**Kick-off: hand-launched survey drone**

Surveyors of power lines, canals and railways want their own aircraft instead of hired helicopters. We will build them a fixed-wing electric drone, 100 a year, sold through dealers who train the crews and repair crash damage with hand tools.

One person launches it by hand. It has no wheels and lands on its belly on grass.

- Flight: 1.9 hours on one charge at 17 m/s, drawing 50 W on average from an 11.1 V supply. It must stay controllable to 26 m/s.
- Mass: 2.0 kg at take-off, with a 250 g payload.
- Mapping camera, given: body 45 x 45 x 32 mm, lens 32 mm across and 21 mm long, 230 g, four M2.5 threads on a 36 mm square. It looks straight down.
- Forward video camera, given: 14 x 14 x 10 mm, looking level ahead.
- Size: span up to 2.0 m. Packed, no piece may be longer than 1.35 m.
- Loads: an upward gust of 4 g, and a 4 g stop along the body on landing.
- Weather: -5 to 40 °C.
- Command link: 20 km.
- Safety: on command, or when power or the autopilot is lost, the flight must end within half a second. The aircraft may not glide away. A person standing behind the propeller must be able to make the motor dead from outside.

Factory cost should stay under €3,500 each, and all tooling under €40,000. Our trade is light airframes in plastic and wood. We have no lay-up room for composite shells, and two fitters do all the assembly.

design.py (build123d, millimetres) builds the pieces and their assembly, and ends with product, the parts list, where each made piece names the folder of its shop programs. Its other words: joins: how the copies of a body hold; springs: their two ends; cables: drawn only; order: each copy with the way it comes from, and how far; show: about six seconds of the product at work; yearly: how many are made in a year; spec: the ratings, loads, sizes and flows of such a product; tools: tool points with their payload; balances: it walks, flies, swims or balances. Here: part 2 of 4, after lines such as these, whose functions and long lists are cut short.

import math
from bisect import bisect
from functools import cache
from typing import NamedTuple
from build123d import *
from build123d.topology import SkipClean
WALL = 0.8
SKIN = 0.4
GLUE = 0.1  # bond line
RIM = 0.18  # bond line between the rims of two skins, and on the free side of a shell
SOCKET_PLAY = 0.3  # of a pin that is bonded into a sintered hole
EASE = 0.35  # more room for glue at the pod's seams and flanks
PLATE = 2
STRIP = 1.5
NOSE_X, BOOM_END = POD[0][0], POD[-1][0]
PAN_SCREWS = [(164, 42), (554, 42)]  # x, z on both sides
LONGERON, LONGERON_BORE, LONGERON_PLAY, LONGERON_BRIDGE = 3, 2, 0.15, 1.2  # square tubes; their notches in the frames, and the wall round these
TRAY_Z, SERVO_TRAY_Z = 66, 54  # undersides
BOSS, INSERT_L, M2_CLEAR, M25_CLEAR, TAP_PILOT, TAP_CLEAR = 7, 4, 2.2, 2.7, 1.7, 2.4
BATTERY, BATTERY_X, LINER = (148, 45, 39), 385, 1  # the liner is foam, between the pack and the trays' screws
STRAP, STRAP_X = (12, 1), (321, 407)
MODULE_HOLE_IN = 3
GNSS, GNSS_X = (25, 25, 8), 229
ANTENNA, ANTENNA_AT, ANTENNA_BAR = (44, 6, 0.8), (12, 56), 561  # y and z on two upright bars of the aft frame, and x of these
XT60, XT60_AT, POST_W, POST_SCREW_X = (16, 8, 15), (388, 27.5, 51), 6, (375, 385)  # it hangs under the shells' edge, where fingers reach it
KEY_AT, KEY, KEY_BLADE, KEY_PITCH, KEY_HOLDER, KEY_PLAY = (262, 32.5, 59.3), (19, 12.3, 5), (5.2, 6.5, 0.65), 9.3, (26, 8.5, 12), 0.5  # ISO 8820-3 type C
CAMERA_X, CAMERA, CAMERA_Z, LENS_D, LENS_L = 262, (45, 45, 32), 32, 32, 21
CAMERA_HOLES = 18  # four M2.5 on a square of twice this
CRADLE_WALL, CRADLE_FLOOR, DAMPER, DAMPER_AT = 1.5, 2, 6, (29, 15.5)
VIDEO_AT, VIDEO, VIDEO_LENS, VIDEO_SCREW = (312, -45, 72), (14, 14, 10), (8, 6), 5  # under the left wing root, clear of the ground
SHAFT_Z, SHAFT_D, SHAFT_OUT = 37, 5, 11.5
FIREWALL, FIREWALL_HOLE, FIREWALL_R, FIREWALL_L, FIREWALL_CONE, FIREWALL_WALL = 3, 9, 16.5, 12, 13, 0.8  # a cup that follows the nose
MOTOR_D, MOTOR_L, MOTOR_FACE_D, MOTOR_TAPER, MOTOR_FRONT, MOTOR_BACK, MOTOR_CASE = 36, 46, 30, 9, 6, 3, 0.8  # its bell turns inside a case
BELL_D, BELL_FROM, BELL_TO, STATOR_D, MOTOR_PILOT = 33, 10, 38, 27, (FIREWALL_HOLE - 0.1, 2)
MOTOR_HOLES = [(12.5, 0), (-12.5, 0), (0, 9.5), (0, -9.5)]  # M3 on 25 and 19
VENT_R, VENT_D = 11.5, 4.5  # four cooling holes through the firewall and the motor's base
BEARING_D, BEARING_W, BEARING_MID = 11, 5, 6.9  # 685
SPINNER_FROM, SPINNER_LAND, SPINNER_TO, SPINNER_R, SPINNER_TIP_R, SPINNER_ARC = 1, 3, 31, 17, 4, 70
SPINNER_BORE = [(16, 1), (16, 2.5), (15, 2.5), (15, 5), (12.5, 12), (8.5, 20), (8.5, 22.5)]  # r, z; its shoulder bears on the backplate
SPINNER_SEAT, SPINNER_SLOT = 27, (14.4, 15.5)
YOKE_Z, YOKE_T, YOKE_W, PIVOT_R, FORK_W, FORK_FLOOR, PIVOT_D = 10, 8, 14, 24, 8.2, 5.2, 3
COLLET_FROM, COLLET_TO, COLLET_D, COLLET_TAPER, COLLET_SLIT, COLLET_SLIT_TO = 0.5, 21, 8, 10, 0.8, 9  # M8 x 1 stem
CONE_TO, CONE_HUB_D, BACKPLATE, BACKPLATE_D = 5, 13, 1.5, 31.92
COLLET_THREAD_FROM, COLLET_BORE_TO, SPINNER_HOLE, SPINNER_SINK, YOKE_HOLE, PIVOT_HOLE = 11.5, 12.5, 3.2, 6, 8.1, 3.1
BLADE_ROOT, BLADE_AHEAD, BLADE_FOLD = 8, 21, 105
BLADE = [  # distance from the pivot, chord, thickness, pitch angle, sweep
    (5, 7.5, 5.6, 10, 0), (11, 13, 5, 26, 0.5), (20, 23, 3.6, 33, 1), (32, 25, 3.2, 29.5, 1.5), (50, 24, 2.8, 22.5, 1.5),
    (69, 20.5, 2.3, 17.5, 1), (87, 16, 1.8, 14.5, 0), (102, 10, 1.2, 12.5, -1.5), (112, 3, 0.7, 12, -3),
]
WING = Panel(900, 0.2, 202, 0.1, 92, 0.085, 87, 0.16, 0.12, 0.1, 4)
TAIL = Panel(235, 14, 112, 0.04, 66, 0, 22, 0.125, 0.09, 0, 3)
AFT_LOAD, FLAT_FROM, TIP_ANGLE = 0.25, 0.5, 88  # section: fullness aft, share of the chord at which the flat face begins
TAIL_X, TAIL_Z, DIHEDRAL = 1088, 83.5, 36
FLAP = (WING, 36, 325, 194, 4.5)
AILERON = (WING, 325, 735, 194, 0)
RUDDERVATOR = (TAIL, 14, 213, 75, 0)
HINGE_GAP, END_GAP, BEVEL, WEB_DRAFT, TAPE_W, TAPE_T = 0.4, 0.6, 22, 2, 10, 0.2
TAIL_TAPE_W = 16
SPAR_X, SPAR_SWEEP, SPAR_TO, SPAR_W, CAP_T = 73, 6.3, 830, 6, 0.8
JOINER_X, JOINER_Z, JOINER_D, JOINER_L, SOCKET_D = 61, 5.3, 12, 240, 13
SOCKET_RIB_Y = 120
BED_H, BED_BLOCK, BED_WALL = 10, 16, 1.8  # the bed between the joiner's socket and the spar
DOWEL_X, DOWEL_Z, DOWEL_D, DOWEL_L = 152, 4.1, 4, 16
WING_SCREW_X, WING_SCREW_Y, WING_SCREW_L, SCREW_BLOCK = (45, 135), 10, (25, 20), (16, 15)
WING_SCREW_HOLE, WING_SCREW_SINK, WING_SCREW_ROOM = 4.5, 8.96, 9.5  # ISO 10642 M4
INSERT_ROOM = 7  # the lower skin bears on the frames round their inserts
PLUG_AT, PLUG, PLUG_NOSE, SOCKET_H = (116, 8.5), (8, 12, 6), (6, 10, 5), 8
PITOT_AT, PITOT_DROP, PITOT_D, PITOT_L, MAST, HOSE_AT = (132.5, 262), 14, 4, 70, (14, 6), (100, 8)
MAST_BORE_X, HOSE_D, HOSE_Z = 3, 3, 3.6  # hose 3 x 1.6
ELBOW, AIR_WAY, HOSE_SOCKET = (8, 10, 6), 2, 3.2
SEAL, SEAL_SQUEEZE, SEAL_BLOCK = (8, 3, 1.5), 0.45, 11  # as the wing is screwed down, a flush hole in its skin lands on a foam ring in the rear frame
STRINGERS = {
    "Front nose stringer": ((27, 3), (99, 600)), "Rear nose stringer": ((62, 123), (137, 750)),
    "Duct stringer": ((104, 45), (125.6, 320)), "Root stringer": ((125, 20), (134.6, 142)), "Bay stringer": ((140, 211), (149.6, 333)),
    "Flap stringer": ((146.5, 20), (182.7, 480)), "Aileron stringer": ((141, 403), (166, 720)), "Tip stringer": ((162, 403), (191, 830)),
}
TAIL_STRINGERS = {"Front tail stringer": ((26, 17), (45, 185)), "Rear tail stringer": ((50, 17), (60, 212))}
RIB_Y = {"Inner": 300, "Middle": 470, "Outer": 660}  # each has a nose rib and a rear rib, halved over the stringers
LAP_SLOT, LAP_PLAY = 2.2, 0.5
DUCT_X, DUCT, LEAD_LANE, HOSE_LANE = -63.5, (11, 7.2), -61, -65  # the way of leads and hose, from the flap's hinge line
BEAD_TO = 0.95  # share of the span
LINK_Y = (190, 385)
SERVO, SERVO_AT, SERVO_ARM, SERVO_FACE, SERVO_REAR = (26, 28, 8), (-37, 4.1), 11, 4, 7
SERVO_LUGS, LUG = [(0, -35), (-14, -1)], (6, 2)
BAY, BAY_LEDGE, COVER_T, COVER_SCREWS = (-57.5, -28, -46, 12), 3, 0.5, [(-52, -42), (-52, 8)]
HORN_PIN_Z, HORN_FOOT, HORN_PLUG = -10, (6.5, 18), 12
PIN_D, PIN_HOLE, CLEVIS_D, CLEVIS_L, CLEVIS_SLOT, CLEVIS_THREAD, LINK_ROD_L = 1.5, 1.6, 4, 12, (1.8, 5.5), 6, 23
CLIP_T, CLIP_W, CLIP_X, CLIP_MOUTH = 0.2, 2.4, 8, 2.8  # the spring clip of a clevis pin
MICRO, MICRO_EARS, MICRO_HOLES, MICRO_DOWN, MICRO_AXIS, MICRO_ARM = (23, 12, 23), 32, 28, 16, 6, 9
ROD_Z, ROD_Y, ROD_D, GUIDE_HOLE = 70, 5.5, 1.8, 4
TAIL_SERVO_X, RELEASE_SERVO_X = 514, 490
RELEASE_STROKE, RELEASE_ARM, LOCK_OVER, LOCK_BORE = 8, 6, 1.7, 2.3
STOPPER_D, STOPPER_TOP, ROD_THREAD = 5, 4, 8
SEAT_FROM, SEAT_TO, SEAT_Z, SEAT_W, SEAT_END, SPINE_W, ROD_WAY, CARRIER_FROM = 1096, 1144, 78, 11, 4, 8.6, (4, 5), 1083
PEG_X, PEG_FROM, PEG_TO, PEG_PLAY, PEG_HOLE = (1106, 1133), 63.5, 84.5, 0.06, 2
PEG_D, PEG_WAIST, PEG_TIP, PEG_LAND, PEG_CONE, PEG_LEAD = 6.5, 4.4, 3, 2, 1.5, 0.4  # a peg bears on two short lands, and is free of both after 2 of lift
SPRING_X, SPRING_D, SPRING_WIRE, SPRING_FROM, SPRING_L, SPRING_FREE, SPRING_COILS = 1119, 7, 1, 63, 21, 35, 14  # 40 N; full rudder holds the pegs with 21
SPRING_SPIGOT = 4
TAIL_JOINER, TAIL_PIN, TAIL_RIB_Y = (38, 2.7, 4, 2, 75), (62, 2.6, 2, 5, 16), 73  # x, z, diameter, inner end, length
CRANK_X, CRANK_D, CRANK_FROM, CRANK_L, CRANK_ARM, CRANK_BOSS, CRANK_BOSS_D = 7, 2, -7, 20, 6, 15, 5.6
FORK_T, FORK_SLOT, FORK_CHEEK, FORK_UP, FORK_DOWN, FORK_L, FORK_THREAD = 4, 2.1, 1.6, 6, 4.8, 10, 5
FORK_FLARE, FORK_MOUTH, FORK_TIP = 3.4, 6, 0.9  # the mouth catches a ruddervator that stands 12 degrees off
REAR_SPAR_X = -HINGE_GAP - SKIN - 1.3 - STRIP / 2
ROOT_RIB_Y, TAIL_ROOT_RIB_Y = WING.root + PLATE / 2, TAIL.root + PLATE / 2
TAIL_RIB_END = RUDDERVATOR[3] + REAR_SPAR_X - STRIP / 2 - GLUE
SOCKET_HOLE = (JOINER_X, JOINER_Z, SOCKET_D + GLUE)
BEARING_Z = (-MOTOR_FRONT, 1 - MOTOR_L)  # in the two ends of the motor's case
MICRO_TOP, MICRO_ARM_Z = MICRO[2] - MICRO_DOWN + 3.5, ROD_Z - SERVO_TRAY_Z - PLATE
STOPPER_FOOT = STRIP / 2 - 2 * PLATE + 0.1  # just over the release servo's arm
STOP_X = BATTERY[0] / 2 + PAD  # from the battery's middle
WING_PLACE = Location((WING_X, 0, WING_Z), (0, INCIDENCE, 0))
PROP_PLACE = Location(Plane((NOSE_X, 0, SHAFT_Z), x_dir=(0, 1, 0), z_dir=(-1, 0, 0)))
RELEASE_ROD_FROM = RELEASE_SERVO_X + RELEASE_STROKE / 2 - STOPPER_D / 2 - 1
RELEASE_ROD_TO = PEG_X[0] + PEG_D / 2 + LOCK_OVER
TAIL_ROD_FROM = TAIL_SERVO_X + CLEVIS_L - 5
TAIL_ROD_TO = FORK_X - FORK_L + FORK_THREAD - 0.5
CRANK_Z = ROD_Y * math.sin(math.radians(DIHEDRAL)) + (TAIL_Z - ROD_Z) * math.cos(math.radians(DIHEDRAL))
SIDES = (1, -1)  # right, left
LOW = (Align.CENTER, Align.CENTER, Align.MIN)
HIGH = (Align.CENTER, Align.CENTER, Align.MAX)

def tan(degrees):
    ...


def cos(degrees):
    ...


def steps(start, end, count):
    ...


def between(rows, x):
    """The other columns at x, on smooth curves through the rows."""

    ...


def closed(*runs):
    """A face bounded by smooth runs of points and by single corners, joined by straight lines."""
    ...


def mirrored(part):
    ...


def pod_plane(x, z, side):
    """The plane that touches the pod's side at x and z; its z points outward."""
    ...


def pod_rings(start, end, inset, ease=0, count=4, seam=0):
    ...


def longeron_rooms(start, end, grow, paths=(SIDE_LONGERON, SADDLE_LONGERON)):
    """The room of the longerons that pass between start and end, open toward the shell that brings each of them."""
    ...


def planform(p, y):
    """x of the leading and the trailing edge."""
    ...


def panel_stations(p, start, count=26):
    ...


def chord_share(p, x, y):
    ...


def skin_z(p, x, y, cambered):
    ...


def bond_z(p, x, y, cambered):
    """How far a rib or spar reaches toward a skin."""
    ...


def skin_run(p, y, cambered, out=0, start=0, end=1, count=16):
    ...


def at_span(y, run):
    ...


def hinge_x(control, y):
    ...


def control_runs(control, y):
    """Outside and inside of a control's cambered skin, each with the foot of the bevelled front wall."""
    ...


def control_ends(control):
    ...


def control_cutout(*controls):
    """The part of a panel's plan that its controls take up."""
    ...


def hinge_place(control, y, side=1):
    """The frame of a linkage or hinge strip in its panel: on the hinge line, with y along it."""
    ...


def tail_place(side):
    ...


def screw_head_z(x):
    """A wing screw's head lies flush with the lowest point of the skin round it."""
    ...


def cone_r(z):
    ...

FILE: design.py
def make_collet():
    with BuildPart() as collet:
        with BuildSketch(Plane.XZ):
            r = COLLET_D / 2
            Polygon((0, COLLET_FROM), (cone_r(COLLET_FROM), COLLET_FROM), (r, CONE_TO), (r, COLLET_TO - 0.7), (r - 0.7, COLLET_TO), (0, COLLET_TO), align=None)
        revolve(axis=Axis.Z)
        with Locations((0, 0, COLLET_BORE_TO)):
            Cylinder(SHAFT_D / 2, COLLET_TO, align=HIGH, mode=Mode.SUBTRACT)
        Cylinder(1.5, COLLET_TO, align=LOW, mode=Mode.SUBTRACT)  # M3 for the spinner's screw
        with PolarLocations(0, 2, angular_range=180):
            Box(2 * COLLET_D, COLLET_SLIT, COLLET_SLIT_TO, align=LOW, mode=Mode.SUBTRACT)
    return collet.part


def make_backplate():
    rim, hub, top = BACKPLATE_D / 2, CONE_HUB_D / 2, YOKE_Z - YOKE_T / 2
    with BuildPart() as plate:
        with BuildSketch(Plane.XZ):
            face = SPINNER_FROM + BACKPLATE
            Polygon((cone_r(SPINNER_FROM), SPINNER_FROM), (rim, SPINNER_FROM), (rim, face - 0.3), (rim - 0.3, face), (hub, face), (hub, top),
                    (cone_r(CONE_TO - 0.5), top), (cone_r(CONE_TO - 0.5), CONE_TO - 0.5), align=None)
        revolve(axis=Axis.Z)
    return plate.part


def make_yoke():
    with BuildPart() as yoke:
        with BuildSketch(Plane.XZ):
            SlotCenterToCenter(2 * PIVOT_R, YOKE_T)
            with GridLocations(2 * PIVOT_R, 0, 2, 1):
                Circle(PIVOT_HOLE / 2, mode=Mode.SUBTRACT)
        extrude(amount=YOKE_W / 2, both=True)
        with BuildSketch():
            with GridLocations(2 * (PIVOT_R - FORK_FLOOR + 10), 0, 2, 1):
                RectangleRounded(20, FORK_W, 1.5)
            Circle(YOKE_HOLE / 2)
        extrude(amount=YOKE_T, both=True, mode=Mode.SUBTRACT)
    return yoke.part


def spinner_arc():
    return RadiusArc((SPINNER_R, SPINNER_LAND), (SPINNER_TIP_R, SPINNER_TO), -SPINNER_ARC)


def make_spinner():
    with BuildPart() as spinner:
        with BuildSketch(Plane.XZ):
            with BuildLine():
                add(spinner_arc())
                Polyline((SPINNER_TIP_R, SPINNER_TO), (0, SPINNER_TO), (0, SPINNER_BORE[-1][1]), *SPINNER_BORE[::-1], (SPINNER_R, SPINNER_FROM), (SPINNER_R, SPINNER_LAND))
            make_face()
        revolve(axis=Axis.Z)
        with Locations((0, 0, SPINNER_TO)):
            CounterBoreHole(SPINNER_HOLE / 2, SPINNER_SINK / 2, SPINNER_TO - SPINNER_SEAT)
        Box(3 * SPINNER_R, *SPINNER_SLOT, align=LOW, mode=Mode.SUBTRACT)
    return spinner.part


# Wing and tail skins


def cutout_prism(controls, grow=0, start=RIM):
    """The controls' room, opening out toward the cambered skin."""
    with BuildPart() as prism:
        with BuildSketch(Plane.XY.offset(start)):
            Polygon(*control_cutout(*controls), align=None)
            if grow:
                offset(amount=grow, kind=Kind.INTERSECTION)
        extrude(amount=12, taper=-WEB_DRAFT)
    return prism.part


def cambered_section(p, y):
    inside = at_span(y, skin_run(p, y, True, -p.extra * (1 - (y / p.span) ** 8), 0, 0.99))
    return closed(at_span(y, skin_run(p, y, True, SKIN)), [(planform(p, y)[1], y, RIM)], inside[::-1])


def cambered_skin(p, *controls):
    """It turns down round the controls in a web, which closes the panel there."""
    stations = panel_stations(p, p.root)
    with BuildPart() as web:
        runs = [at_span(y, skin_run(p, y, True, SKIN / 2)) for y in stations]
        loft([closed(run, [(*run[-1][:2], -1)], [(*run[0][:2], -1)]) for run in runs], clean=False)
        add(cutout_prism(controls, SKIN), mode=Mode.INTERSECT, clean=False)
    with BuildPart() as skin:
        loft([cambered_section(p, y) for y in stations], clean=False)
        add(web.part, clean=False)
        add(cutout_prism(controls, start=-1), mode=Mode.SUBTRACT, clean=False)
        if p is WING:
            with Locations(*[(x, WING_SCREW_Y, 1) for x in WING_SCREW_X]):
                Cylinder(WING_SCREW_ROOM / 2, 30, align=LOW, mode=Mode.SUBTRACT)
    return skin.part


def flat_section(p, y):
    back = planform(p, y)[1]
    outside, inside = (at_span(y, skin_run(p, y, False, out, 0, FLAT_FROM)) for out in (SKIN, 0))
    return closed(outside, [(back, y, -SKIN)], [(back, y, 0)], inside[::-1])


def flat_skin(p, *controls):
    with BuildPart() as skin:
        loft([flat_section(p, y) for y in panel_stations(p, p.root)], clean=False)
        with BuildSketch():
            Polygon(*control_cutout(*controls), align=None)
        extrude(amount=30, both=True, mode=Mode.SUBTRACT, clean=False)
    return skin.part


def lower_skin_openings(pitot):
    """Servo bays, and the holes for screws, plug, pitot mast and hose."""
    with BuildSketch() as openings:
        with Locations(*[hinge_place(c, y) * Pos((BAY[0] + BAY[1]) / 2, (BAY[2] + BAY[3]) / 2) for c, y in zip((FLAP, AILERON), LINK_Y)]):
            RectangleRounded(BAY[1] - BAY[0], BAY[3] - BAY[2], 2)
        with Locations(*[(x, WING_SCREW_Y) for x in WING_SCREW_X]):
            Circle(INSERT_ROOM / 2)
        with Locations(PLUG_AT):
            RectangleRounded(PLUG_NOSE[0] + 0.8, PLUG_NOSE[1] + 0.8, 1.1)
        if pitot:
            with Locations(PITOT_AT):
                SlotOverall(MAST[0] + 0.6, MAST[1] + 0.6)
            with Locations(HOSE_AT):
                Circle(HOSE_D / 2)
    return openings.sketch


@cache
def make_right_upper_skin():
    return cambered_skin(WING, FLAP, AILERON)


def make_left_upper_skin():
    return mirrored(make_right_upper_skin())


def lower_skin(pitot):
    with BuildPart() as skin:
        add(flat_skin(WING, FLAP, AILERON), clean=False)
        extrude(lower_skin_openings(pitot), amount=10, both=True, mode=Mode.SUBTRACT, clean=False)
    return skin.part


def make_right_lower_skin():
    return lower_skin(pitot=True)


def make_left_lower_skin():
    return mirrored(lower_skin(pitot=False))


@cache
def make_left_tail_under_skin():
    return cambered_skin(TAIL, RUDDERVATOR)


def make_right_tail_under_skin():
    return mirrored(make_left_tail_under_skin())


@cache
def make_left_tail_top_skin():
    return flat_skin(TAIL, RUDDERVATOR)


def make_right_tail_top_skin():
    return mirrored(make_left_tail_top_skin())


# Controls: a cambered shell with its bevelled front wall, on a flat sheet


@cache
def control_shell(control):
    with BuildPart() as shell:
        sections = [control_runs(control, y) for y in steps(*control_ends(control), 8)]
        loft([closed(foot, top, under[::-1], heel) for foot, top, heel, under in sections])
    return shell.part


def control_sheet(control, link_y=None):
    ys = steps(*control_ends(control), 8)
    with BuildPart() as sheet:
        with BuildSketch():
            add(closed([(planform(control[0], y)[1], y) for y in ys], *[[(hinge_x(control, y) + HINGE_GAP, y)] for y in (ys[-1], ys[0])]))
            if link_y:
                with Locations(hinge_place(control, link_y) * Pos(sum(HORN_FOOT) / 2, 0)):
                    Rectangle(HORN_FOOT[1] - HORN_FOOT[0] + 1.4, STRIP + 0.6, mode=Mode.SUBTRACT)
        extrude(amount=SKIN / 2, both=True)
    return sheet.part


def make_right_flap_shell():
    return control_shell(FLAP)


def make_left_flap_shell():
    return mirrored(control_shell(FLAP))


def make_right_aileron_shell():
    return control_shell(AILERON)


def make_left_aileron_shell():
    return mirrored(control_shell(AILERON))


def make_left_ruddervator_shell():
    return control_shell(RUDDERVATOR)


def make_right_ruddervator_shell():
    return mirrored(control_shell(RUDDERVATOR))


def make_flap_sheet():
    return control_sheet(FLAP, LINK_Y[0])


def make_aileron_sheet():
    return control_sheet(AILERON, LINK_Y[1])


def make_ruddervator_sheet():
    return control_sheet(RUDDERVATOR)


def hinge_strip(control, width=TAPE_W):
    with BuildPart() as strip:
        with BuildSketch():
            RectangleRounded(width, control[2] - control[1] - 6, 1)
        extrude(amount=TAPE_T / 2, both=True)
    return strip.part


def make_flap_hinge():
    return hinge_strip(FLAP)


def make_aileron_hinge():
    return hinge_strip(AILERON)


def make_ruddervator_hinge():
    """Its middle 4 are left unbonded, as a spring of 100 N mm a radian: off the boom, the ruddervator hangs within a degree of neutral."""
    return hinge_strip(RUDDERVATOR, TAIL_TAPE_W)


def horn_top(*xs):
    """Points under the cambered skin of flap and aileron alike."""
    return [(x, min(skin_z(WING, hinge_x(c, y) + x, y, True) for c, y in zip((FLAP, AILERON), LINK_Y)) - GLUE) for x in xs]


def make_control_horn():
    front, back = HORN_FOOT
    with BuildPart() as horn:
        with BuildSketch() as sketch:
            Polygon((front, GLUE), (-1.7, HORN_PIN_Z + 1.7), (1.1, HORN_PIN_Z - 2.1), (back, GLUE), *[(x, z - RIM) for x, z in horn_top(back, front)], align=None)
            fillet(sketch.vertices().sort_by_distance((front, GLUE))[0], 1.2)
            with Locations((0, HORN_PIN_Z)):
                Circle(2.4)
                Circle(PIN_HOLE / 2, mode=Mode.SUBTRACT)
        extrude(amount=STRIP / 2, both=True)
    return horn.part


def make_horn_plug():
    """It is bonded round the horn's foot and between the control's two skins."""
    front, back = HORN_FOOT[0] - 2, HORN_FOOT[1] + 2
    with BuildPart() as plug:
        with BuildSketch():
            Polygon((front, GLUE), (back, GLUE), *horn_top(back, front), align=None)
        extrude(amount=HORN_PLUG / 2, both=True)
        with Locations((sum(HORN_FOOT) / 2, 0)):
            Box(HORN_FOOT[1] - HORN_FOOT[0] + 1, 20, STRIP + SOCKET_PLAY, mode=Mode.SUBTRACT)
    return plug.part


# Spars and ribs, each drawn flat about its middle plane


def spar_line(cambered, inset):
    """Length along the main spar and height, so far inside a skin's bond line."""
    points = []
    for y in steps(WING.root + PLATE + 0.5, SPAR_TO, 12):
        heights = [bond_z(WING, SPAR_X + y * tan(SPAR_SWEEP) + dx, y, cambered) for dx in (-SPAR_W / 2, SPAR_W / 2)]
        points.append((y / cos(SPAR_SWEEP), min(heights) - inset if cambered else max(heights) + inset))
    return points


def make_spar_web():
    with BuildPart() as web:
        extrude(closed(spar_line(False, CAP_T + 0.05), spar_line(True, CAP_T + 0.05)[::-1]), amount=SPAR_W / 2, both=True)
    return web.part


def spar_cap(cambered):
    with BuildPart() as cap:
        extrude(closed(spar_line(cambered, 0), spar_line(cambered, CAP_T)[::-1]), amount=SPAR_W / 2, both=True)
    return cap.part


def make_upper_spar_cap():
    return spar_cap(True)


def make_lower_spar_cap():
    return spar_cap(False)


def rear_spar(control, start, end):
    """x runs along the hinge from the control's outer end."""
    p, _, outer, _, sweep = control
    top = [((y - outer) / cos(sweep), bond_z(p, hinge_x(control, y) + REAR_SPAR_X + STRIP / 2, y, True)) for y in steps(start, end, 6)]
    with BuildPart() as spar:
        extrude(closed(top, [(top[-1][0], GLUE)], [(top[0][0], GLUE)]), amount=STRIP / 2, both=True)
    return spar.part


def make_flap_spar():
    return rear_spar(FLAP, WING.root + PLATE + 0.5, FLAP[2] - 0.5)


def make_aileron_spar():
    return rear_spar(AILERON, AILERON[1] + 0.5, AILERON[2] + 10)


def make_tail_spar():
    return rear_spar(RUDDERVATOR, TAIL.root, RUDDERVATOR[2] + 4)


def rib_outline(p, y, front, back, width=PLATE):
    """The room between the skins from x = front to back, less the bond line."""
    xs = [v * v for v in steps(math.sqrt(front), math.sqrt(back), 14)]
    ys = (y - width / 2, y + width / 2)
    top = [(x, min(bond_z(p, x, v, True) for v in ys)) for x in xs]
    under = [(x, max(bond_z(p, x, v, False) for v in ys)) for x in xs]
    return closed(under, top[::-1])


def stringer_x(line, y):
    (x0, y0), (x1, y1) = line
    return x0 + (x1 - x0) * (y - y0) / (y1 - y0)


def lap_z(p, x, y):
    """The height at which a rib and a stringer are halved."""
    return (bond_z(p, x, y, True) + bond_z(p, x, y, False)) / 2


def spar_face(y, face):
    """x of the main spar's front (-1) or back (1), with a rib's bond line."""
    return SPAR_X + (y + face * PLATE / 2) * tan(SPAR_SWEEP) + face * (SPAR_W / 2 + GLUE)


def rib(p, y, back, holes=(), front=None, thickness=PLATE, duct=False):
    """From the leading edge's bead, or from front, with a slot for each stringer that passes."""
    front = front or planform(p, y)[0] + SKIN + p.bead + 0.4
    crossings = [stringer_x(line, y) for line in (STRINGERS if p is WING else TAIL_STRINGERS).values() if line[0][1] < y < line[1][1]]
    with BuildPart() as plate:
        with BuildSketch():
            add(rib_outline(p, y, front, back, thickness))
            for x, z, d in holes:
                with Locations((x, z)):
                    Circle(d / 2, mode=Mode.SUBTRACT)
            for x in [x for x in crossings if front < x < back]:
                with Locations((x, lap_z(p, x, y) - 10)):
                    SlotCenterToCenter(20, LAP_SLOT, rotation=90, mode=Mode.SUBTRACT)
            if duct:
                with Locations((hinge_x(FLAP, y) + DUCT_X, 0)):
                    RectangleRounded(DUCT[0], 2 * DUCT[1], 1.5, mode=Mode.SUBTRACT)
        extrude(amount=thickness / 2, both=True)
    return plate.part


def make_root_rib():
    return rib(WING, ROOT_RIB_Y, WING.chord - 14, [SOCKET_HOLE, (DOWEL_X, DOWEL_Z, DOWEL_D + GLUE), (25, 3, 8), (86, 6.5, 8), (100, 6.3, 8)])


def make_socket_rib():
    return rib(WING, SOCKET_RIB_Y, spar_face(SOCKET_RIB_Y, -1), [SOCKET_HOLE])


def nose_rib(y):
    return rib(WING, y, spar_face(y, -1), thickness=STRIP)


def rear_rib(y):
    in_flap = y < FLAP[2]
    back = hinge_x(FLAP if in_flap else AILERON, y) + REAR_SPAR_X - STRIP / 2 - RIM
    return rib(WING, y, back, front=spar_face(y, 1), thickness=STRIP, duct=in_flap)


def make_inner_nose_rib():
    return nose_rib(RIB_Y["Inner"])


def make_middle_nose_rib():
    return nose_rib(RIB_Y["Middle"])


def make_outer_nose_rib():
    return nose_rib(RIB_Y["Outer"])


def make_socket_rear_rib():
    return rear_rib(SOCKET_RIB_Y)


def make_inner_rear_rib():
    return rear_rib(RIB_Y["Inner"])


def make_middle_rear_rib():
    return rear_rib(RIB_Y["Middle"])


def make_outer_rear_rib():
    return rear_rib(RIB_Y["Outer"])


@cache
def stringer(name):
    """x runs along it from its inner end; it is notched for the ribs, which locate it."""
    p, line, ribs = (WING, STRINGERS[name], [SOCKET_RIB_Y, *RIB_Y.values()]) if name in STRINGERS else (TAIL, TAIL_STRINGERS[name], [TAIL_RIB_Y])
    (_, start), (_, end) = line
    stretch = math.dist(*line) / (end - start)

    def edge(cambered, pick):
        return [((y - start) * stretch, pick(bond_z(p, stringer_x(line, y) + dx, y, cambered) for dx in (-STRIP / 2, STRIP / 2))) for y in steps(start, end, 12)]

    with BuildPart() as strip:
        with BuildSketch():
            add(closed(edge(False, max), edge(True, min)[::-1]))
            for y in [y for y in ribs if start < y < end]:
                with Locations(((y - start) * stretch, lap_z(p, stringer_x(line, y), y))):
                    Rectangle(PLATE + LAP_PLAY, 20, align=(Align.CENTER, Align.MIN), mode=Mode.SUBTRACT)
        extrude(amount=STRIP / 2, both=True)
    return strip.part


def make_front_nose_stringer():
    return stringer("Front nose stringer")


def make_rear_nose_stringer():
    return stringer("Rear nose stringer")


def make_duct_stringer():
    return stringer("Duct stringer")


def make_root_stringer():
    return stringer("Root stringer")


def make_bay_stringer():
    return stringer("Bay stringer")


def make_flap_stringer():
    return stringer("Flap stringer")


def make_aileron_stringer():
    return stringer("Aileron stringer")


def make_tip_stringer():
    return stringer("Tip stringer")


def make_front_tail_stringer():
    return stringer("Front tail stringer")


def make_rear_tail_stringer():
    return stringer("Rear tail stringer")


@cache
def nose_bead(p):
    """Filled resin that laps both skins behind the leading edge; they are closed on it in their forming tools."""
    sections = []
    for y in [y for y in panel_stations(p, p.root) if y < BEAD_TO * p.span]:
        end = chord_share(p, planform(p, y)[0] + SKIN + p.bead, y)
        over, under = skin_run(p, y, True, -p.extra - GLUE, 0, end, 5), skin_run(p, y, False, -GLUE, 0, end, 5)
        sections.append(closed(at_span(y, over), at_span(y, under[::-1])))
    with BuildPart() as bead:
        loft(sections, clean=False)
    return bead.part


def make_right_nose_bead():
    return nose_bead(WING)


def make_left_nose_bead():
    return mirrored(nose_bead(WING))


def make_left_tail_bead():
    return nose_bead(TAIL)


def make_right_tail_bead():
    return mirrored(nose_bead(TAIL))


def make_joiner_bed():
    """Two blocks on a strip; it lies about the joiner's axis and takes the forces at the socket's ends into the spar's web."""
    start, end, front = WING.root + PLATE + 1, SOCKET_RIB_Y - PLATE / 2 - 0.5, SOCKET_D / 2 - 1.7

    def wedge(x, y0, y1, inset):
        web = [(SPAR_X - JOINER_X - SPAR_W / 2 / cos(SPAR_SWEEP) + y * tan(SPAR_SWEEP) - GLUE - inset, y) for y in (y0, y1)]
        return (x, y0), *web, (x, y1)

    with BuildPart() as bed:
        with BuildSketch():
            Polygon(*wedge(front, start, end, 0), align=None)
            Polygon(*wedge(0, start + BED_BLOCK, end - BED_BLOCK, BED_WALL), align=None, mode=Mode.SUBTRACT)
            Polygon(*wedge(SOCKET_D / 2 + BED_WALL, end - BED_BLOCK + BED_WALL, end - BED_WALL, BED_WALL), align=None, mode=Mode.SUBTRACT)
        extrude(amount=BED_H / 2, both=True)
        Cylinder(SOCKET_HOLE[2] / 2, 3 * SOCKET_RIB_Y, rotation=(90, 0, 0), mode=Mode.SUBTRACT)
    return bed.part


def make_tail_root_rib():
    return rib(TAIL, TAIL_ROOT_RIB_Y, TAIL_RIB_END, [TAIL_JOINER[:3], (*TAIL_PIN[:2], TAIL_PIN[2] + GLUE)])


def make_tail_rib():
    return rib(TAIL, TAIL_RIB_Y, TAIL_RIB_END, [TAIL_JOINER[:3]])


def screw_block(x):
    length, width = SCREW_BLOCK
    with BuildPart() as block:
        extrude(rib_outline(WING, WING_SCREW_Y, x - length / 2, x + length / 2, width), amount=width / 2, both=True)
        with Locations(Plane((x, screw_head_z(x) + 1, 0), z_dir=(0, 1, 0))):
            CounterSinkHole(WING_SCREW_HOLE / 2, WING_SCREW_SINK / 2 + 1, counter_sink_angle=90)
    return block.part


def make_front_screw_block():
    return screw_block(WING_SCREW_X[0])


def make_rear_screw_block():
    return screw_block(WING_SCREW_X[1])


@cache
def make_right_servo_frame():
    x0, x1, y0, y1 = BAY
    lugs = [(SERVO_AT[0] + x, y) for x, y in SERVO_LUGS]
    lug_top = SERVO_AT[1] + LUG[1] / 2
    top = lug_top + 4.4  # twice the screws' diameter
    servo_end = -SERVO_FACE - SERVO[1]
    with BuildPart() as bay:
        with BuildSketch(Plane.XY.offset(GLUE)):
            with Locations(((x0 + x1) / 2, (y0 + y1) / 2)):
                RectangleRounded(x1 - x0 + 2 * BAY_LEDGE, y1 - y0 + 2 * BAY_LEDGE, 4)
                RectangleRounded(x1 - x0 - 1.6, y1 - y0 - 14, 1, mode=Mode.SUBTRACT)
        extrude(amount=1.2)
        with BuildSketch(Plane.XY.offset(GLUE)):  # end walls, which carry the posts and take the cover's screws
            with Locations((lugs[0][0] - 6, y0 + 4.5), (lugs[1][0], y1 - 4.5)):
                Rectangle(8, 5)
            with Locations((lugs[0][0] - 1, y0 + 5.5)):
                Rectangle(7, 3)
            with Locations((lugs[1][0], y1 - 8)):
                Rectangle(8, 3)
            with Locations(*COVER_SCREWS):
                Circle(2.8)
        extrude(amount=top - GLUE)
        with BuildSketch(Plane.XY.offset(lug_top)):
            with Locations((lugs[0][0], (y0 + 6 + servo_end - 0.3) / 2)):
                Rectangle(LUG[0], servo_end - 0.3 - y0 - 6)
            with Locations((lugs[1][0], (y1 - 8 - SERVO_FACE + 0.3) / 2)):
                Rectangle(LUG[0], y1 - 8 + SERVO_FACE - 0.3)
        extrude(amount=top - lug_top)
        with Locations(*lugs, *COVER_SCREWS):
            Cylinder(TAP_PILOT / 2, 30, mode=Mode.SUBTRACT)
    return bay.part


def make_left_servo_frame():
    return mirrored(make_right_servo_frame())


def make_servo_cover():
    x0, x1, y0, y1 = BAY
    with BuildPart() as cover:
        with BuildSketch():
            with Locations(((x0 + x1) / 2, (y0 + y1) / 2)):
                RectangleRounded(x1 - x0 - 0.8, y1 - y0 - 0.8, 2)
            with Locations((SERVO_AT[0] - 1, 0)):
                SlotOverall(14, 3, mode=Mode.SUBTRACT)  # for the servo's arm
            with Locations(*COVER_SCREWS):
                Circle(1.2, mode=Mode.SUBTRACT)
        extrude(amount=COVER_T / 2, both=True)
    return cover.part


def make_pitot_mast():
    with BuildPart() as mast:
        with BuildSketch(Plane.XY.offset(GLUE)):
            SlotOverall(MAST[0] + 5, MAST[1] + 8)
        extrude(amount=1.2)
        with BuildSketch(Plane.XY.offset(GLUE)):
            SlotOverall(*MAST)
        extrude(amount=-PITOT_DROP - PITOT_D / 2 - 1.2)
        with Locations(Location((MAST_BORE_X, 0, -PITOT_DROP), (0, -90, 0))):
            Cylinder(PITOT_D / 2 + 0.05, MAST[0], align=LOW, mode=Mode.SUBTRACT)
        with Locations((MAST_BORE_X, 0, HOSE_Z)):
            Box(MAST[1], MAST[1] + 4, HOSE_D + 2.4)  # socket for the hose, inside the wing
            Cylinder(HOSE_D / 2, MAST[1], rotation=(90, 0, 0), align=LOW, mode=Mode.SUBTRACT)
        with Locations((MAST_BORE_X, 0, -PITOT_DROP - 1)):
            Cylinder(1.3, PITOT_DROP + HOSE_Z + 2, align=LOW, mode=Mode.SUBTRACT)  # air way
    return mast.part


def make_hose_elbow():
    """Bonded over the hole in the lower skin; the hose is bonded into its outer end."""
    with BuildPart() as elbow:
        Box(*ELBOW, align=LOW)
        Cylinder(AIR_WAY / 2, HOSE_Z + AIR_WAY / 2, align=LOW, mode=Mode.SUBTRACT)
        with Locations(Location((0, ELBOW[1] / 2, HOSE_Z - GLUE), (90, 0, 0))):
            Cylinder((HOSE_D + GLUE) / 2, HOSE_SOCKET, align=LOW, mode=Mode.SUBTRACT)
            Cylinder(AIR_WAY / 2 - GLUE, ELBOW[1] / 2, align=LOW, mode=Mode.SUBTRACT)
    return elbow.part


def make_pitot_seal():  # closed-cell foam
    return tube(*SEAL)


# Tail drive and release


def make_tail_seat():
    """The side longerons end in its front plate, and set it level."""
    length, middle, shoulder = SEAT_TO - SEAT_FROM, (SEAT_FROM + SEAT_TO) / 2, PEG_FROM + PEG_LEAD + PEG_LAND
    with BuildPart() as seat:
        with BuildSketch():
            with Locations((middle, 0)):
                Rectangle(length, SEAT_W)
                with GridLocations(length - SEAT_END, 0, 2, 1):
                    Rectangle(SEAT_END, 30)
        extrude(amount=SEAT_Z)
        loft(pod_rings(SEAT_FROM - 1, SEAT_TO + 1, WALL + RIM, EASE), mode=Mode.INTERSECT)
        add(longeron_rooms(SEAT_FROM - 1, SEAT_TO, LONGERON_PLAY), mode=Mode.SUBTRACT)
        with BuildSketch(Plane.XZ):
            tip, wide = PEG_TIP / 2, PEG_D / 2
            Polygon((0, PEG_FROM - 0.8), (tip, PEG_FROM - 0.8), (tip, shoulder), (wide, shoulder + wide - tip), (wide, SEAT_Z - PEG_LEAD), (wide + PEG_LEAD, SEAT_Z), (0, SEAT_Z), align=None)
        socket = revolve(axis=Axis.Z, mode=Mode.PRIVATE)
        with Locations(*[(x, 0, 0) for x in PEG_X]):
            add(socket, mode=Mode.SUBTRACT)
        with Locations((SPRING_X, 0, SPRING_FROM)):
            Cylinder(SPRING_D / 2 + 0.3, 20, align=LOW, mode=Mode.SUBTRACT)
            Cylinder(SPRING_D / 2 - SPRING_WIRE - GLUE, SPRING_SPIGOT, align=LOW)  # the spring's end coil is bonded on it
        with Locations(*[(SEAT_FROM, side * (SPINE_W + ROD_WAY[0]) / 2, ROD_Z) for side in SIDES]):
            Box(length - SEAT_END, *ROD_WAY, align=(Align.MIN, Align.CENTER, Align.CENTER), mode=Mode.SUBTRACT)
        with Locations((SPRING_X, 0, ROD_Z)):
            Box(SPRING_D - 2, SEAT_W, ROD_WAY[1], mode=Mode.SUBTRACT)
        with BuildSketch(Plane.YZ.offset(SEAT_TO)):  # the rear plate guides the rods
            with Locations(*[(side * ROD_Y, ROD_Z) for side in SIDES]):
                Circle(1.25)
        extrude(amount=-SEAT_END, mode=Mode.SUBTRACT)
        with Locations(Location((SEAT_FROM, 0, ROD_Z), (0, 90, 0))):
            Cylinder(LOCK_BORE / 2, length, align=LOW, mode=Mode.SUBTRACT)
    return seat.part

def make_tail_carrier():
    stub_end = TAIL.root - RIM
    end = chord_share(TAIL, BOOM_END - TAIL_X, TAIL.root)
    section = closed(at_span(stub_end, skin_run(TAIL, TAIL.root, True, SKIN, 0, end)), at_span(stub_end, skin_run(TAIL, TAIL.root, False, SKIN, 0, end)[::-1]))
    with BuildPart() as stub:
        extrude(section, amount=stub_end + 2, dir=(0, -1, 0))
    with BuildPart() as left:
        add(tail_place(-1) * stub.part)
        split(bisect_by=Plane.XZ.offset(1))
    with BuildPart() as carrier:
        loft(pod_rings(CARRIER_FROM, BOOM_END, 0))
        with BuildSketch(Plane.XY.offset(TAIL_Z - 2)):  # ridge in the valley, round the pegs
            with Locations((SPRING_X + 2, 0)):
                with BuildLine():
                    Line(((ridge := EllipticalCenterArc((SPRING_X + 2, 0), 34, 6.5, start_angle=0, arc_size=180)) @ 0), ridge @ 1)
            make_face()
        revolve(axis=Axis((0, 0, TAIL_Z - 2), (1, 0, 0)))
        add([left.part, mirrored(left.part)])
        split(bisect_by=Plane.XY.offset(SEAT_Z + RIM))
        for x, z, d, start, _ in (TAIL_JOINER, TAIL_PIN):
            with Locations(*[tail_place(side) * Location((x, -side * (start - 0.3), z), (side * 90, 0, 0)) for side in SIDES]):
                Cylinder((d + SOCKET_PLAY) / 2, TAIL.root, align=LOW, mode=Mode.SUBTRACT)
        with Locations(*[(x, 0, PEG_TO + SOCKET_PLAY) for x in PEG_X]):  # the pegs are bonded while they stand locked in the seat
            Cylinder((PEG_D + SOCKET_PLAY) / 2, 20, align=HIGH, mode=Mode.SUBTRACT)
        with Locations((SPRING_X, 0, SPRING_FROM + SPRING_L)):
            Cylinder(SPRING_D / 2 + 0.3, 20, align=HIGH, mode=Mode.SUBTRACT)
    return carrier.part


def peg_profile():
    """Diameter and height from the tip: lower land, waist and upper land."""
    tip, top, land = PEG_TIP - PEG_PLAY, PEG_D - PEG_PLAY, PEG_LEAD + PEG_LAND
    upper = SEAT_Z - PEG_FROM - land
    return [(tip - 2 * PEG_LEAD, 0), (tip, PEG_LEAD), (tip, land), (PEG_WAIST, land + PEG_CONE), (PEG_WAIST, upper - PEG_CONE), (top, upper)]


def make_tail_peg():
    r, length = (PEG_D - PEG_PLAY) / 2, PEG_TO - PEG_FROM
    with BuildPart() as peg:
        with BuildSketch(Plane.XZ):
            Polygon((0, 0), *[(d / 2, z) for d, z in peg_profile()], (r, length - PEG_LEAD), (r - PEG_LEAD, length), (0, length), align=None)
        revolve(axis=Axis.Z)
        with Locations(Location((0, 0, ROD_Z - PEG_FROM), (0, 90, 0))):
            Cylinder(PEG_HOLE / 2, PEG_D, mode=Mode.SUBTRACT)
    return peg.part


def make_release_spring():
    with BuildPart() as spring:
        Cylinder(SPRING_D / 2, SPRING_L, align=LOW)
        Cylinder(SPRING_D / 2 - SPRING_WIRE, SPRING_L, align=LOW, mode=Mode.SUBTRACT)
    return spring.part


@cache
def make_left_tail_horn():
    hinge, root = RUDDERVATOR[3], control_ends(RUDDERVATOR)[0]
    plug = [(x, skin_z(TAIL, x, root + 12, True) - GLUE) for x in (hinge + 3, hinge + 22)]
    with BuildPart() as horn:
        with BuildSketch(Plane.XZ.offset(-root + GLUE)):  # plug, bonded between the skins
            Polygon((hinge + 1.4, GLUE), (plug[1][0], GLUE), plug[1], plug[0], align=None)
        extrude(amount=-12)
        with BuildSketch(Plane.XZ.offset(-root + GLUE)):
            Polygon((hinge + 1.4, GLUE), (plug[1][0], GLUE), plug[1], (hinge + CRANK_X + 2.2, CRANK_Z + 1.6), (hinge + CRANK_X - 2.6, CRANK_Z), align=None)
        extrude(amount=CRANK_ARM)
        with Locations(Location((hinge + CRANK_X, root - GLUE, CRANK_Z), (90, 0, 0))):
            Cylinder(CRANK_BOSS_D / 2, CRANK_BOSS, align=LOW)  # carries the pin up to the fork
            Cylinder((CRANK_D + SOCKET_PLAY) / 2, CRANK_BOSS, align=LOW, mode=Mode.SUBTRACT)
    return horn.part


def make_right_tail_horn():
    return mirrored(make_left_tail_horn())


def make_rod_fork():
    half = FORK_SLOT / 2 + FORK_CHEEK
    with BuildPart() as fork:
        with BuildSketch() as sketch:
            flank = [(half, -FORK_DOWN), (half, FORK_T / 2), (FORK_MOUTH / 2 + FORK_TIP, FORK_UP)]
            Polygon(*flank, *[(-x, y) for x, y in flank[::-1]], align=None)
            Rectangle(FORK_L, FORK_T, align=(Align.MAX, Align.CENTER))
            fillet([v for v in sketch.vertices() if abs(abs(v.Y) - FORK_T / 2) < 1e-6 and -FORK_L + 1 < v.X < 0], 0.9)
            with Locations((0, FORK_UP - FORK_DOWN + FORK_CHEEK)):
                SlotOverall(2 * FORK_UP, FORK_SLOT, rotation=90, mode=Mode.SUBTRACT)
            Polygon((FORK_SLOT / 2, FORK_FLARE), (FORK_MOUTH / 2, FORK_UP), (-FORK_MOUTH / 2, FORK_UP), (-FORK_SLOT / 2, FORK_FLARE), align=None, mode=Mode.SUBTRACT)
        extrude(amount=FORK_T / 2, both=True)
        with Locations(Location((-FORK_L, 0, 0), (0, 90, 0))):
            Cylinder(1, FORK_THREAD, align=LOW, mode=Mode.SUBTRACT)  # M2
            Cylinder(0.8, FORK_THREAD + 1.4, align=LOW, mode=Mode.SUBTRACT)
    return fork.part


def make_tail_rod():  # hard-drawn wire with rolled M2 ends
    length = TAIL_ROD_TO - TAIL_ROD_FROM
    with BuildPart() as wire:
        Cylinder(ROD_D / 2, length, align=LOW)
        with Locations((0, 0, 0), (0, 0, length - ROD_THREAD)):
            Cylinder(1, ROD_THREAD, align=LOW)
    return wire.part


def make_release_rod():  # its tip is the locking pin
    with BuildPart() as wire:
        Cylinder(ROD_D / 2, RELEASE_ROD_TO - RELEASE_ROD_FROM, align=LOW)
        chamfer(wire.edges().filter_by(GeomType.CIRCLE), 0.4)
    return wire.part


# Bought units


def blade_section(r):
    chord, thick, pitch, sweep = between(BLADE, r)
    place = Pos(r, 0, 0) * Rot(pitch, 0, 0)
    points = [(place * Pos(0, sweep + chord / 2 * cos(a), thick / 2 * cos(90 - a) * (1 + 0.3 * cos(a)))).position for a in range(0, 360, 20)]
    return Face(Wire([Edge.make_spline(points, periodic=True, parameters=list(range(len(points) + 1)))]))


def make_blade():
    """x runs from the pivot to the tip, z ahead; the heel meets the yoke's fork when the blade stands fully forward."""
    with BuildPart() as blade:
        loft([blade_section(r) for r in steps(BLADE[0][0], BLADE[-1][0], 24)])
        with BuildSketch(Plane.XZ):
            Circle(YOKE_T / 2)
            Polygon((0, -3.6), (6, -3.2), (6, 3.2), (0, 3.6), align=None)
        extrude(amount=BLADE_ROOT / 2, both=True)
        with BuildSketch(Plane.XZ):
            Polygon((0, 0), (0, 3.8), (-FORK_FLOOR, 3.8), (-FORK_FLOOR, 0.8), align=None, rotation=-BLADE_AHEAD)
        extrude(amount=BLADE_ROOT / 2 - 1.5, both=True)
        Cylinder(PIVOT_D / 2 + 0.03, 2 * BLADE_ROOT, rotation=(90, 0, 0), mode=Mode.SUBTRACT)
    return blade.part


def make_motor_base():
    """The case: its front has the pilot, and its back carries the stator and lets the leads out."""
    r, face, back, hub = MOTOR_D / 2, MOTOR_FACE_D / 2, MOTOR_BACK - MOTOR_L, BEARING_D / 2 + 1
    pilot, reach = MOTOR_PILOT[0] / 2, MOTOR_PILOT[1]
    with BuildPart() as case:
        with BuildSketch(Plane.XZ):
            Polygon((0, reach), (pilot - 0.5, reach), (pilot, reach - 0.5), (pilot, 0), (face, 0), (r, -MOTOR_TAPER), (r, -MOTOR_L), (0, -MOTOR_L), align=None)
            Polygon((0, -MOTOR_FRONT), (face, -MOTOR_FRONT), (r - MOTOR_CASE, -MOTOR_TAPER), (r - MOTOR_CASE, back), (hub, back), (hub, -BELL_FROM - 6), (0, -BELL_FROM - 6), align=None, mode=Mode.SUBTRACT)
        revolve(axis=Axis.Z)
        Cylinder(BEARING_MID / 2 + 0.1, 3 * MOTOR_L, mode=Mode.SUBTRACT)
        with Locations(*[(0, 0, z) for z in BEARING_Z]):
            Cylinder(BEARING_D / 2, BEARING_W, align=LOW, mode=Mode.SUBTRACT)
        with Locations(*MOTOR_HOLES):
            Cylinder(1.5, MOTOR_FRONT, align=HIGH, mode=Mode.SUBTRACT)
        with PolarLocations(VENT_R, 4, 45):
            Hole(VENT_D / 2)
    return case.part


def make_motor_windings():
    with BuildPart() as stator:
        with Locations((0, 0, -BELL_TO - 2)):
            Cylinder(STATOR_D / 2 - 1.5, BELL_TO - BELL_FROM - 3, align=LOW)
        with Locations((0, 0, -BELL_TO + 1)):
            Cylinder(STATOR_D / 2, BELL_TO - BELL_FROM - 9, align=LOW)
        Hole(BEARING_D / 2 + 1)
        with PolarLocations(STATOR_D / 2, 12):
            Box(10, 1.2, 2 * MOTOR_L, mode=Mode.SUBTRACT)  # between the twelve coils
    return stator.part


def make_motor_bell():
    with BuildPart() as bell:
        with Locations((0, 0, -BELL_FROM)):
            Cylinder(BELL_D / 2, BELL_TO - BELL_FROM, align=HIGH)
            chamfer(bell.edges().sort_by(Axis.Z)[-1], 1)
            with Locations((0, 0, -2.5)):
                Cylinder(STATOR_D / 2 + 0.3, MOTOR_L, align=HIGH, mode=Mode.SUBTRACT)
            with PolarLocations(9, 5):
                Cylinder(3.5, 6, mode=Mode.SUBTRACT)
            Cylinder(BEARING_MID / 2 - 0.2, BELL_FROM - MOTOR_FRONT, align=LOW)
        with Locations((0, 0, -MOTOR_L)):
            Cylinder(SHAFT_D / 2, MOTOR_L + FIREWALL + SHAFT_OUT, align=LOW)
        chamfer(bell.edges().sort_by(Axis.Z)[-1], 0.4)
    return bell.part


def tube(outside, bore, length):
    with BuildPart() as part:
        Cylinder(outside / 2, length, align=LOW)
        Hole(bore / 2)
    return part.part


def make_joiner_socket():
    with BuildPart() as socket:
        add(tube(SOCKET_D - 0.06, JOINER_D, JOINER_L / 2 + 2))
        with Locations((0, 0, JOINER_L / 2 + 2)):
            Cylinder(JOINER_D / 2, 1.8, align=HIGH)  # plugged end
    return socket.part


def make_bearing_outer():
    return tube(BEARING_D, BEARING_MID + 0.2, BEARING_W)


def make_bearing_inner():
    return tube(BEARING_MID, SHAFT_D, BEARING_W)


def make_wing_servo():
    """The output turns about y; the arm's middle plane is y = 0."""
    with BuildPart() as case:
        with Locations((SERVO_REAR, -SERVO_FACE, 0)):
            Box(*SERVO, align=(Align.MAX, Align.MAX, Align.CENTER))
        fillet(case.edges().filter_by(Axis.Y), 1)
        with BuildSketch():
            with Locations(*SERVO_LUGS):
                Rectangle(LUG[0], LUG[0])
                Circle(1.2, mode=Mode.SUBTRACT)
        extrude(amount=LUG[1] / 2, both=True)
        with Locations(Location((0, -SERVO_FACE, 0), (90, 0, 0))):
            Cylinder(2.03, 4, align=LOW, mode=Mode.SUBTRACT)
    return case.part


def servo_arm(reach, *inner_holes):
    with BuildSketch() as arm:
        Circle(3.1)
        Polygon((-2.6, 0), (-1.9, -reach), (1.9, -reach), (2.6, 0), align=None)
        with Locations((0, -reach)):
            Circle(1.9)
        with Locations(*[(0, -r) for r in (reach, *inner_holes)]):
            Circle(PIN_HOLE / 2, mode=Mode.SUBTRACT)
    return arm.sketch


def make_wing_servo_output():
    with BuildPart() as output:
        extrude(Plane.XZ * servo_arm(SERVO_ARM), amount=STRIP / 2, both=True)
        Cylinder(3.1, SERVO_FACE - 0.1, rotation=(90, 0, 0), align=LOW)
        Cylinder(2, SERVO_FACE + 3.9, rotation=(90, 0, 0), align=LOW)
        Cylinder(1.8, 1.6, rotation=(-90, 0, 0), align=LOW)  # the arm's screw
    return output.part


def make_micro_servo():
    with BuildPart() as case:
        with Locations((MICRO_AXIS - MICRO[0] / 2, 0, -MICRO_DOWN)):
            Box(*MICRO, align=LOW)
        fillet(case.edges().filter_by(Axis.Z), 1.2)
        with BuildSketch():
            with Locations((MICRO_AXIS - MICRO[0] / 2, 0)):
                RectangleRounded(MICRO_EARS, MICRO[1] - 1, 1)
                with GridLocations(MICRO_HOLES, 0, 2, 1):
                    Circle(M2_CLEAR / 2, mode=Mode.SUBTRACT)
        extrude(amount=PLATE)
        Cylinder(MICRO[1] / 2 - 0.3, MICRO_TOP, align=LOW)
        with Locations((0, 0, MICRO_TOP)):
            Hole(2.03, 4)
    return case.part


def make_micro_servo_output():
    with BuildPart() as output:
        extrude(Plane.XY.offset(MICRO_ARM_Z) * servo_arm(MICRO_ARM, RELEASE_ARM), amount=STRIP / 2, both=True)
        with Locations((0, 0, MICRO_ARM_Z)):
            Cylinder(3.1, MICRO_ARM_Z - MICRO_TOP - 0.1, align=HIGH)
            Cylinder(2, MICRO_ARM_Z - MICRO_TOP + 3.9, align=HIGH)
            Cylinder(1.8, 1.6, align=LOW)  # the arm's screw
    return output.part


def make_clevis():
    """The pin lies along z, the M2 thread toward +x."""
    with BuildPart() as clevis:
        Cylinder(CLEVIS_D / 2, CLEVIS_D)
        Box(CLEVIS_L, CLEVIS_D, CLEVIS_D, align=(Align.MIN, Align.CENTER, Align.CENTER))
        with Locations(Location((CLEVIS_L, 0, 0), (0, -90, 0))):
            Cylinder(CLEVIS_D / 2 + 0.3, 2 * CLEVIS_L, align=LOW, mode=Mode.INTERSECT)
            Cylinder(1, CLEVIS_THREAD, align=LOW, mode=Mode.SUBTRACT)
        Box(2 * CLEVIS_SLOT[1], 2 * CLEVIS_D, CLEVIS_SLOT[0], mode=Mode.SUBTRACT)
        Hole(PIN_D / 2 + 0.02)
    return clevis.part


def make_clevis_pin():
    """A loose pin on a spring leaf, whose collar snaps round the clevis's barrel; a fingernail lifts it off."""
    half = CLEVIS_D / 2
    with BuildSketch() as barrel:
        Rectangle(CLEVIS_D - 0.04, CLEVIS_D)
        Circle(half + 0.3, mode=Mode.INTERSECT)
    with BuildPart() as clip:
        Cylinder(PIN_D / 2, CLEVIS_D)
        chamfer(clip.edges().sort_by(Axis.Z)[0], 0.3)
        with Locations((-CLIP_W / 2, 0, half)):
            Box(CLIP_X + CLIP_W, CLIP_W, CLIP_T, align=(Align.MIN, Align.CENTER, Align.MIN))
        with BuildSketch(Plane.YZ.offset(CLIP_X)):
            Rectangle(CLEVIS_D + 2 * CLIP_T, CLEVIS_D + 2 * CLIP_T)
            Circle(half + 0.3 + CLIP_T, mode=Mode.INTERSECT)
            add(barrel.sketch, mode=Mode.SUBTRACT)
            Rectangle(CLIP_MOUTH, CLEVIS_D, align=(Align.CENTER, Align.MAX), mode=Mode.SUBTRACT)
        extrude(amount=CLIP_W)
    return clip.part


def make_rod_stopper():
    """A barrel that turns in a servo's arm; the rod passes along x, under a set screw."""
    with BuildPart() as stopper:
        with Locations((0, 0, STOPPER_FOOT)):
            Cylinder(STOPPER_D / 2, STOPPER_TOP - STOPPER_FOOT, align=LOW)
            Cylinder(PIN_D / 2, STRIP + 1.3, align=HIGH)
        Cylinder(ROD_D / 2 + 0.02, STOPPER_D, rotation=(0, 90, 0), mode=Mode.SUBTRACT)
        Cylinder(1.5, STOPPER_TOP, align=LOW, mode=Mode.SUBTRACT)
    return stopper.part


def block(size, radius=1):
    with BuildPart() as part:
        Box(*size, align=LOW)
        fillet(part.edges().filter_by(Axis.Z), radius)
    return part.part


def make_battery():
    with BuildPart() as pack:
        Box(*BATTERY, align=HIGH)
        fillet(pack.edges(), 3)
    return pack.part


def make_strap():
    height = BATTERY[2] + LINER + PLATE
    with BuildPart() as strap:
        with BuildSketch(Plane.YZ) as loop:
            Rectangle(BATTERY[1] + 2 * STRAP[1], height + 2 * STRAP[1])
            fillet(loop.vertices().group_by(Axis.Y)[0], 3 + STRAP[1])
            fillet(loop.vertices().group_by(Axis.Y)[-1], STRAP[1])
        extrude(amount=STRAP[0] / 2, both=True)
        with BuildSketch(Plane.YZ) as room:
            Rectangle(BATTERY[1], height)
            fillet(room.vertices().group_by(Axis.Y)[0], 3)
        extrude(amount=STRAP[0], both=True, mode=Mode.SUBTRACT)
    return strap.part


def radio_module(size):
    """A carrier with two M2 holes, a screening can and an antenna socket."""
    length, width, height = size
    with BuildPart() as module:
        add(block((length, width, 3.5)))
        Box(length - 12, width - 2, height, align=LOW)
        with Locations((length / 2 - 2.5, width / 2 - 3, 0)):
            Cylinder(1.2, height, align=LOW)
        with GridLocations(length - 2 * MODULE_HOLE_IN, 0, 2, 1):
            Hole(1)
    return module.part


def make_gnss_receiver():
    with BuildPart() as receiver:
        add(block((*GNSS[:2], GNSS[2] - 4), 2))
        with Locations((0, 0, GNSS[2] - 4)):
            add(block((GNSS[0] - 5, GNSS[1] - 5, 4), 2.5))  # ceramic patch antenna
    return receiver.part


def finned(size):
    """A wrapped board under a ribbed heat spreader."""
    with BuildPart() as module:
        add(block(size, 2))
        with Locations((0, 0, size[2])):
            with GridLocations(0, 3, 1, 5):
                Box(size[0] - 10, 1.4, 3, mode=Mode.SUBTRACT)
    return module.part


def make_xt60_socket():
    with BuildPart() as socket:
        Box(*XT60, align=(Align.MAX, Align.CENTER, Align.MAX))
        with Locations((0, 0, -XT60[2] / 2)):
            Box(14, XT60[1] - 2, XT60[2] - 2, mode=Mode.SUBTRACT)
    return socket.part


def make_xt60_plug():
    with BuildPart() as plug:
        with Locations((0, 0, -XT60[2] / 2)):
            Box(XT60[0] / 2, XT60[1], XT60[2] - 0.6, align=(Align.MIN, Align.CENTER, Align.CENTER))
            Box(7, XT60[1] - 1.96, XT60[2] - 1.96, align=(Align.MAX, Align.CENTER, Align.CENTER))
    return plug.part


def make_arming_key():
    """A blade fuse; it stands 8 out of the right shell, and y = 0 is its shoulder."""
    with BuildPart() as key:
        Box(*KEY, align=(Align.CENTER, Align.MIN, Align.CENTER))
        fillet(key.edges().filter_by(Axis.Y), 0.8)
        with GridLocations(KEY_PITCH, 0, 2, 1):
            Box(*KEY_BLADE, align=(Align.CENTER, Align.MAX, Align.CENTER))
    return key.part


def make_key_holder():
    with BuildPart() as holder:
        with Locations((0, 0, TRAY_Z - KEY_AT[2])):
            Box(*KEY_HOLDER, align=(Align.CENTER, Align.MAX, Align.MAX))
        with GridLocations(KEY_PITCH, 0, 2, 1):
            Box(KEY_BLADE[0] - 0.04, KEY_BLADE[1] + 0.5, KEY_BLADE[2] - 0.04, align=(Align.CENTER, Align.MAX, Align.CENTER), mode=Mode.SUBTRACT)
    return holder.part


def make_wing_plug():
    with BuildPart() as plug:
        Box(*PLUG, align=LOW)
        Box(PLUG_NOSE[0], PLUG_NOSE[1], PLUG_NOSE[2], align=HIGH)
        chamfer(plug.edges().group_by(Axis.Z)[0], 0.5)
    return plug.part


def make_wing_socket():
    with BuildPart() as socket:
        Box(PLUG[0], PLUG[1], SOCKET_H, align=HIGH)
        Box(PLUG_NOSE[0] + 0.2, PLUG_NOSE[1] + 0.2, PLUG_NOSE[2], align=HIGH, mode=Mode.SUBTRACT)
        chamfer(socket.faces().sort_by(Axis.Z)[-1].inner_wires()[0].edges(), 0.6)
    return socket.part


def make_mapping_camera():
    with BuildPart() as camera:
        add(block(CAMERA, 3))
        Cylinder(LENS_D / 2, LENS_L, align=HIGH)
        with Locations((0, 0, -LENS_L)):
            Cone(LENS_D / 2 - 4, 7, 2, align=LOW, mode=Mode.SUBTRACT)
        with GridLocations(2 * CAMERA_HOLES, 2 * CAMERA_HOLES, 2, 2):
            Cylinder(1.25, 5, align=LOW, mode=Mode.SUBTRACT)
    return camera.part


def make_video_camera():
    with BuildPart() as camera:
        Box(*VIDEO, align=HIGH)
        Cylinder(VIDEO_LENS[0] / 2, VIDEO_LENS[1], align=LOW)
        with Locations(*[(0, side * VIDEO_SCREW, -VIDEO[2]) for side in SIDES]):
            Cylinder(1, 4, align=LOW, mode=Mode.SUBTRACT)
    return camera.part


def make_damper():
    with BuildPart() as damper:
        Cylinder(3, DAMPER, align=LOW)
        with Locations((0, 0, DAMPER / 2)):
            Torus(3.6, 1.2, mode=Mode.SUBTRACT)
        with Locations((0, 0, 0), (0, 0, DAMPER)):
            Cylinder(1, 5.2, mode=Mode.SUBTRACT)
    return damper.part


def make_pitot_tube():
    with BuildPart() as pitot:
        Cylinder(PITOT_D / 2, PITOT_L, align=LOW)
        fillet(pitot.edges().sort_by(Axis.Z)[-1], 1.2)
        Hole(0.6)
    return pitot.part


# Standard parts


def pin(d, length):
    with BuildPart() as part:
        Cylinder(d / 2, length, align=LOW)
        chamfer(part.edges().filter_by(GeomType.CIRCLE), min(d / 10, 0.4))
    return part.part


def screw(d, length, head_d, head_h, kind):
    """A "cap", "button", "pan" or "sunk" screw; its shank points to -z."""
    r, top = head_d / 2, 0 if kind == "sunk" else head_h
    head = {
        "cap": [(d / 2, 0), (r, 0), (r, top - 0.3), (r - 0.3, top)],
        "button": [(d / 2, 0), (r, 0), (r, 0.15 * top), (0.8 * r, 0.6 * top), (0.45 * r, top)],
        "pan": [(d / 2, 0), (r, 0), (r, 0.45 * top), (0.6 * r, top)],
        "sunk": [(d / 2, -head_h), (r, 0)],
    }[kind]
    with BuildPart() as part:
        with BuildSketch(Plane.XZ):
            Polygon((0, -length), (0.4 * d, -length), (d / 2, 0.1 * d - length), *head, (0, top), align=None)
        revolve(axis=Axis.Z)
        with BuildSketch(Plane.XY.offset(top)):
            if kind == "pan":
                with PolarLocations(0, 2, angular_range=180):
                    Rectangle(d, d / 4)
            else:
                RegularPolygon(0.36 * d, 6)
        extrude(amount=-0.6 * head_h, mode=Mode.SUBTRACT)
    return part.part


def set_screw(d, length):
    with BuildPart() as part:
        Cylinder(d / 2, length, align=HIGH)
        chamfer(part.edges().sort_by(Axis.Z)[0], 0.35)
        with BuildSketch():
            RegularPolygon(d / 4, 6, major_radius=False)
        extrude(amount=-0.4 * length, mode=Mode.SUBTRACT)
    return part.part


def hexagon(flats, bore, height, collar=0):
    with BuildPart() as part:
        with BuildSketch():
            RegularPolygon(flats / 2, 6, major_radius=False)
        extrude(amount=height)
        if collar:
            Cylinder(0.46 * flats, height + collar, align=LOW)
        Hole(bore / 2)
    return part.part


def insert(d, length):
    with BuildPart() as part:
        Cylinder((d + 1) / 2, length, align=HIGH)
        Hole(d / 2)
    return part.part


def rod(d, length, align=LOW):
    with BuildPart() as part:
        Cylinder(d / 2, length, align=align)
    return part.part


# Places

UP, DOWN, AFT, AHEAD = [0, 0, 1], [0, 0, -1], [1, 0, 0], [-1, 0, 0]
UPSIDE_DOWN = Rot(180, 0, 0)
LINKS = [(control, y, side) for side in SIDES for control, y in zip((FLAP, AILERON), LINK_Y)]
LINK_NAMES = ["right flap", "right aileron", "left flap", "left aileron"]
LINK_PLACES = [WING_PLACE * hinge_place(*link) for link in LINKS]
ARM_PIN, HORN_PIN = Vector(SERVO_AT[0], 0, SERVO_AT[1] - SERVO_ARM), Vector(0, 0, HORN_PIN_Z)
BLADE_PIVOTS = [PROP_PLACE * Rot(0, 0, a) * Pos(PIVOT_R, 0, YOKE_Z) for a in (0, 180)]
MOTOR_PLACE = PROP_PLACE * Pos(0, 0, -FIREWALL)
TAIL_CLEVISES = [Pos(TAIL_SERVO_X, side * ROD_Y, ROD_Z) for side in SIDES]
STOPPER_PLACE = Pos(RELEASE_SERVO_X + RELEASE_STROKE / 2, 0, ROD_Z)
ANTENNA_PLACES = [Location(Plane((ANTENNA_BAR, side * ANTENNA_AT[0], ANTENNA_AT[1]), x_dir=UP, z_dir=AHEAD)) for side in SIDES]
STOP_PLACES = [Location((BATTERY_X + end * STOP_X, 0, TRAY_Z), (0, 0, turn)) for end, turn in ((-1, 0), (1, 180))]
PAN_PLACES = [Location(pod_plane(x, z, side)) for x, z in PAN_SCREWS for side in SIDES]
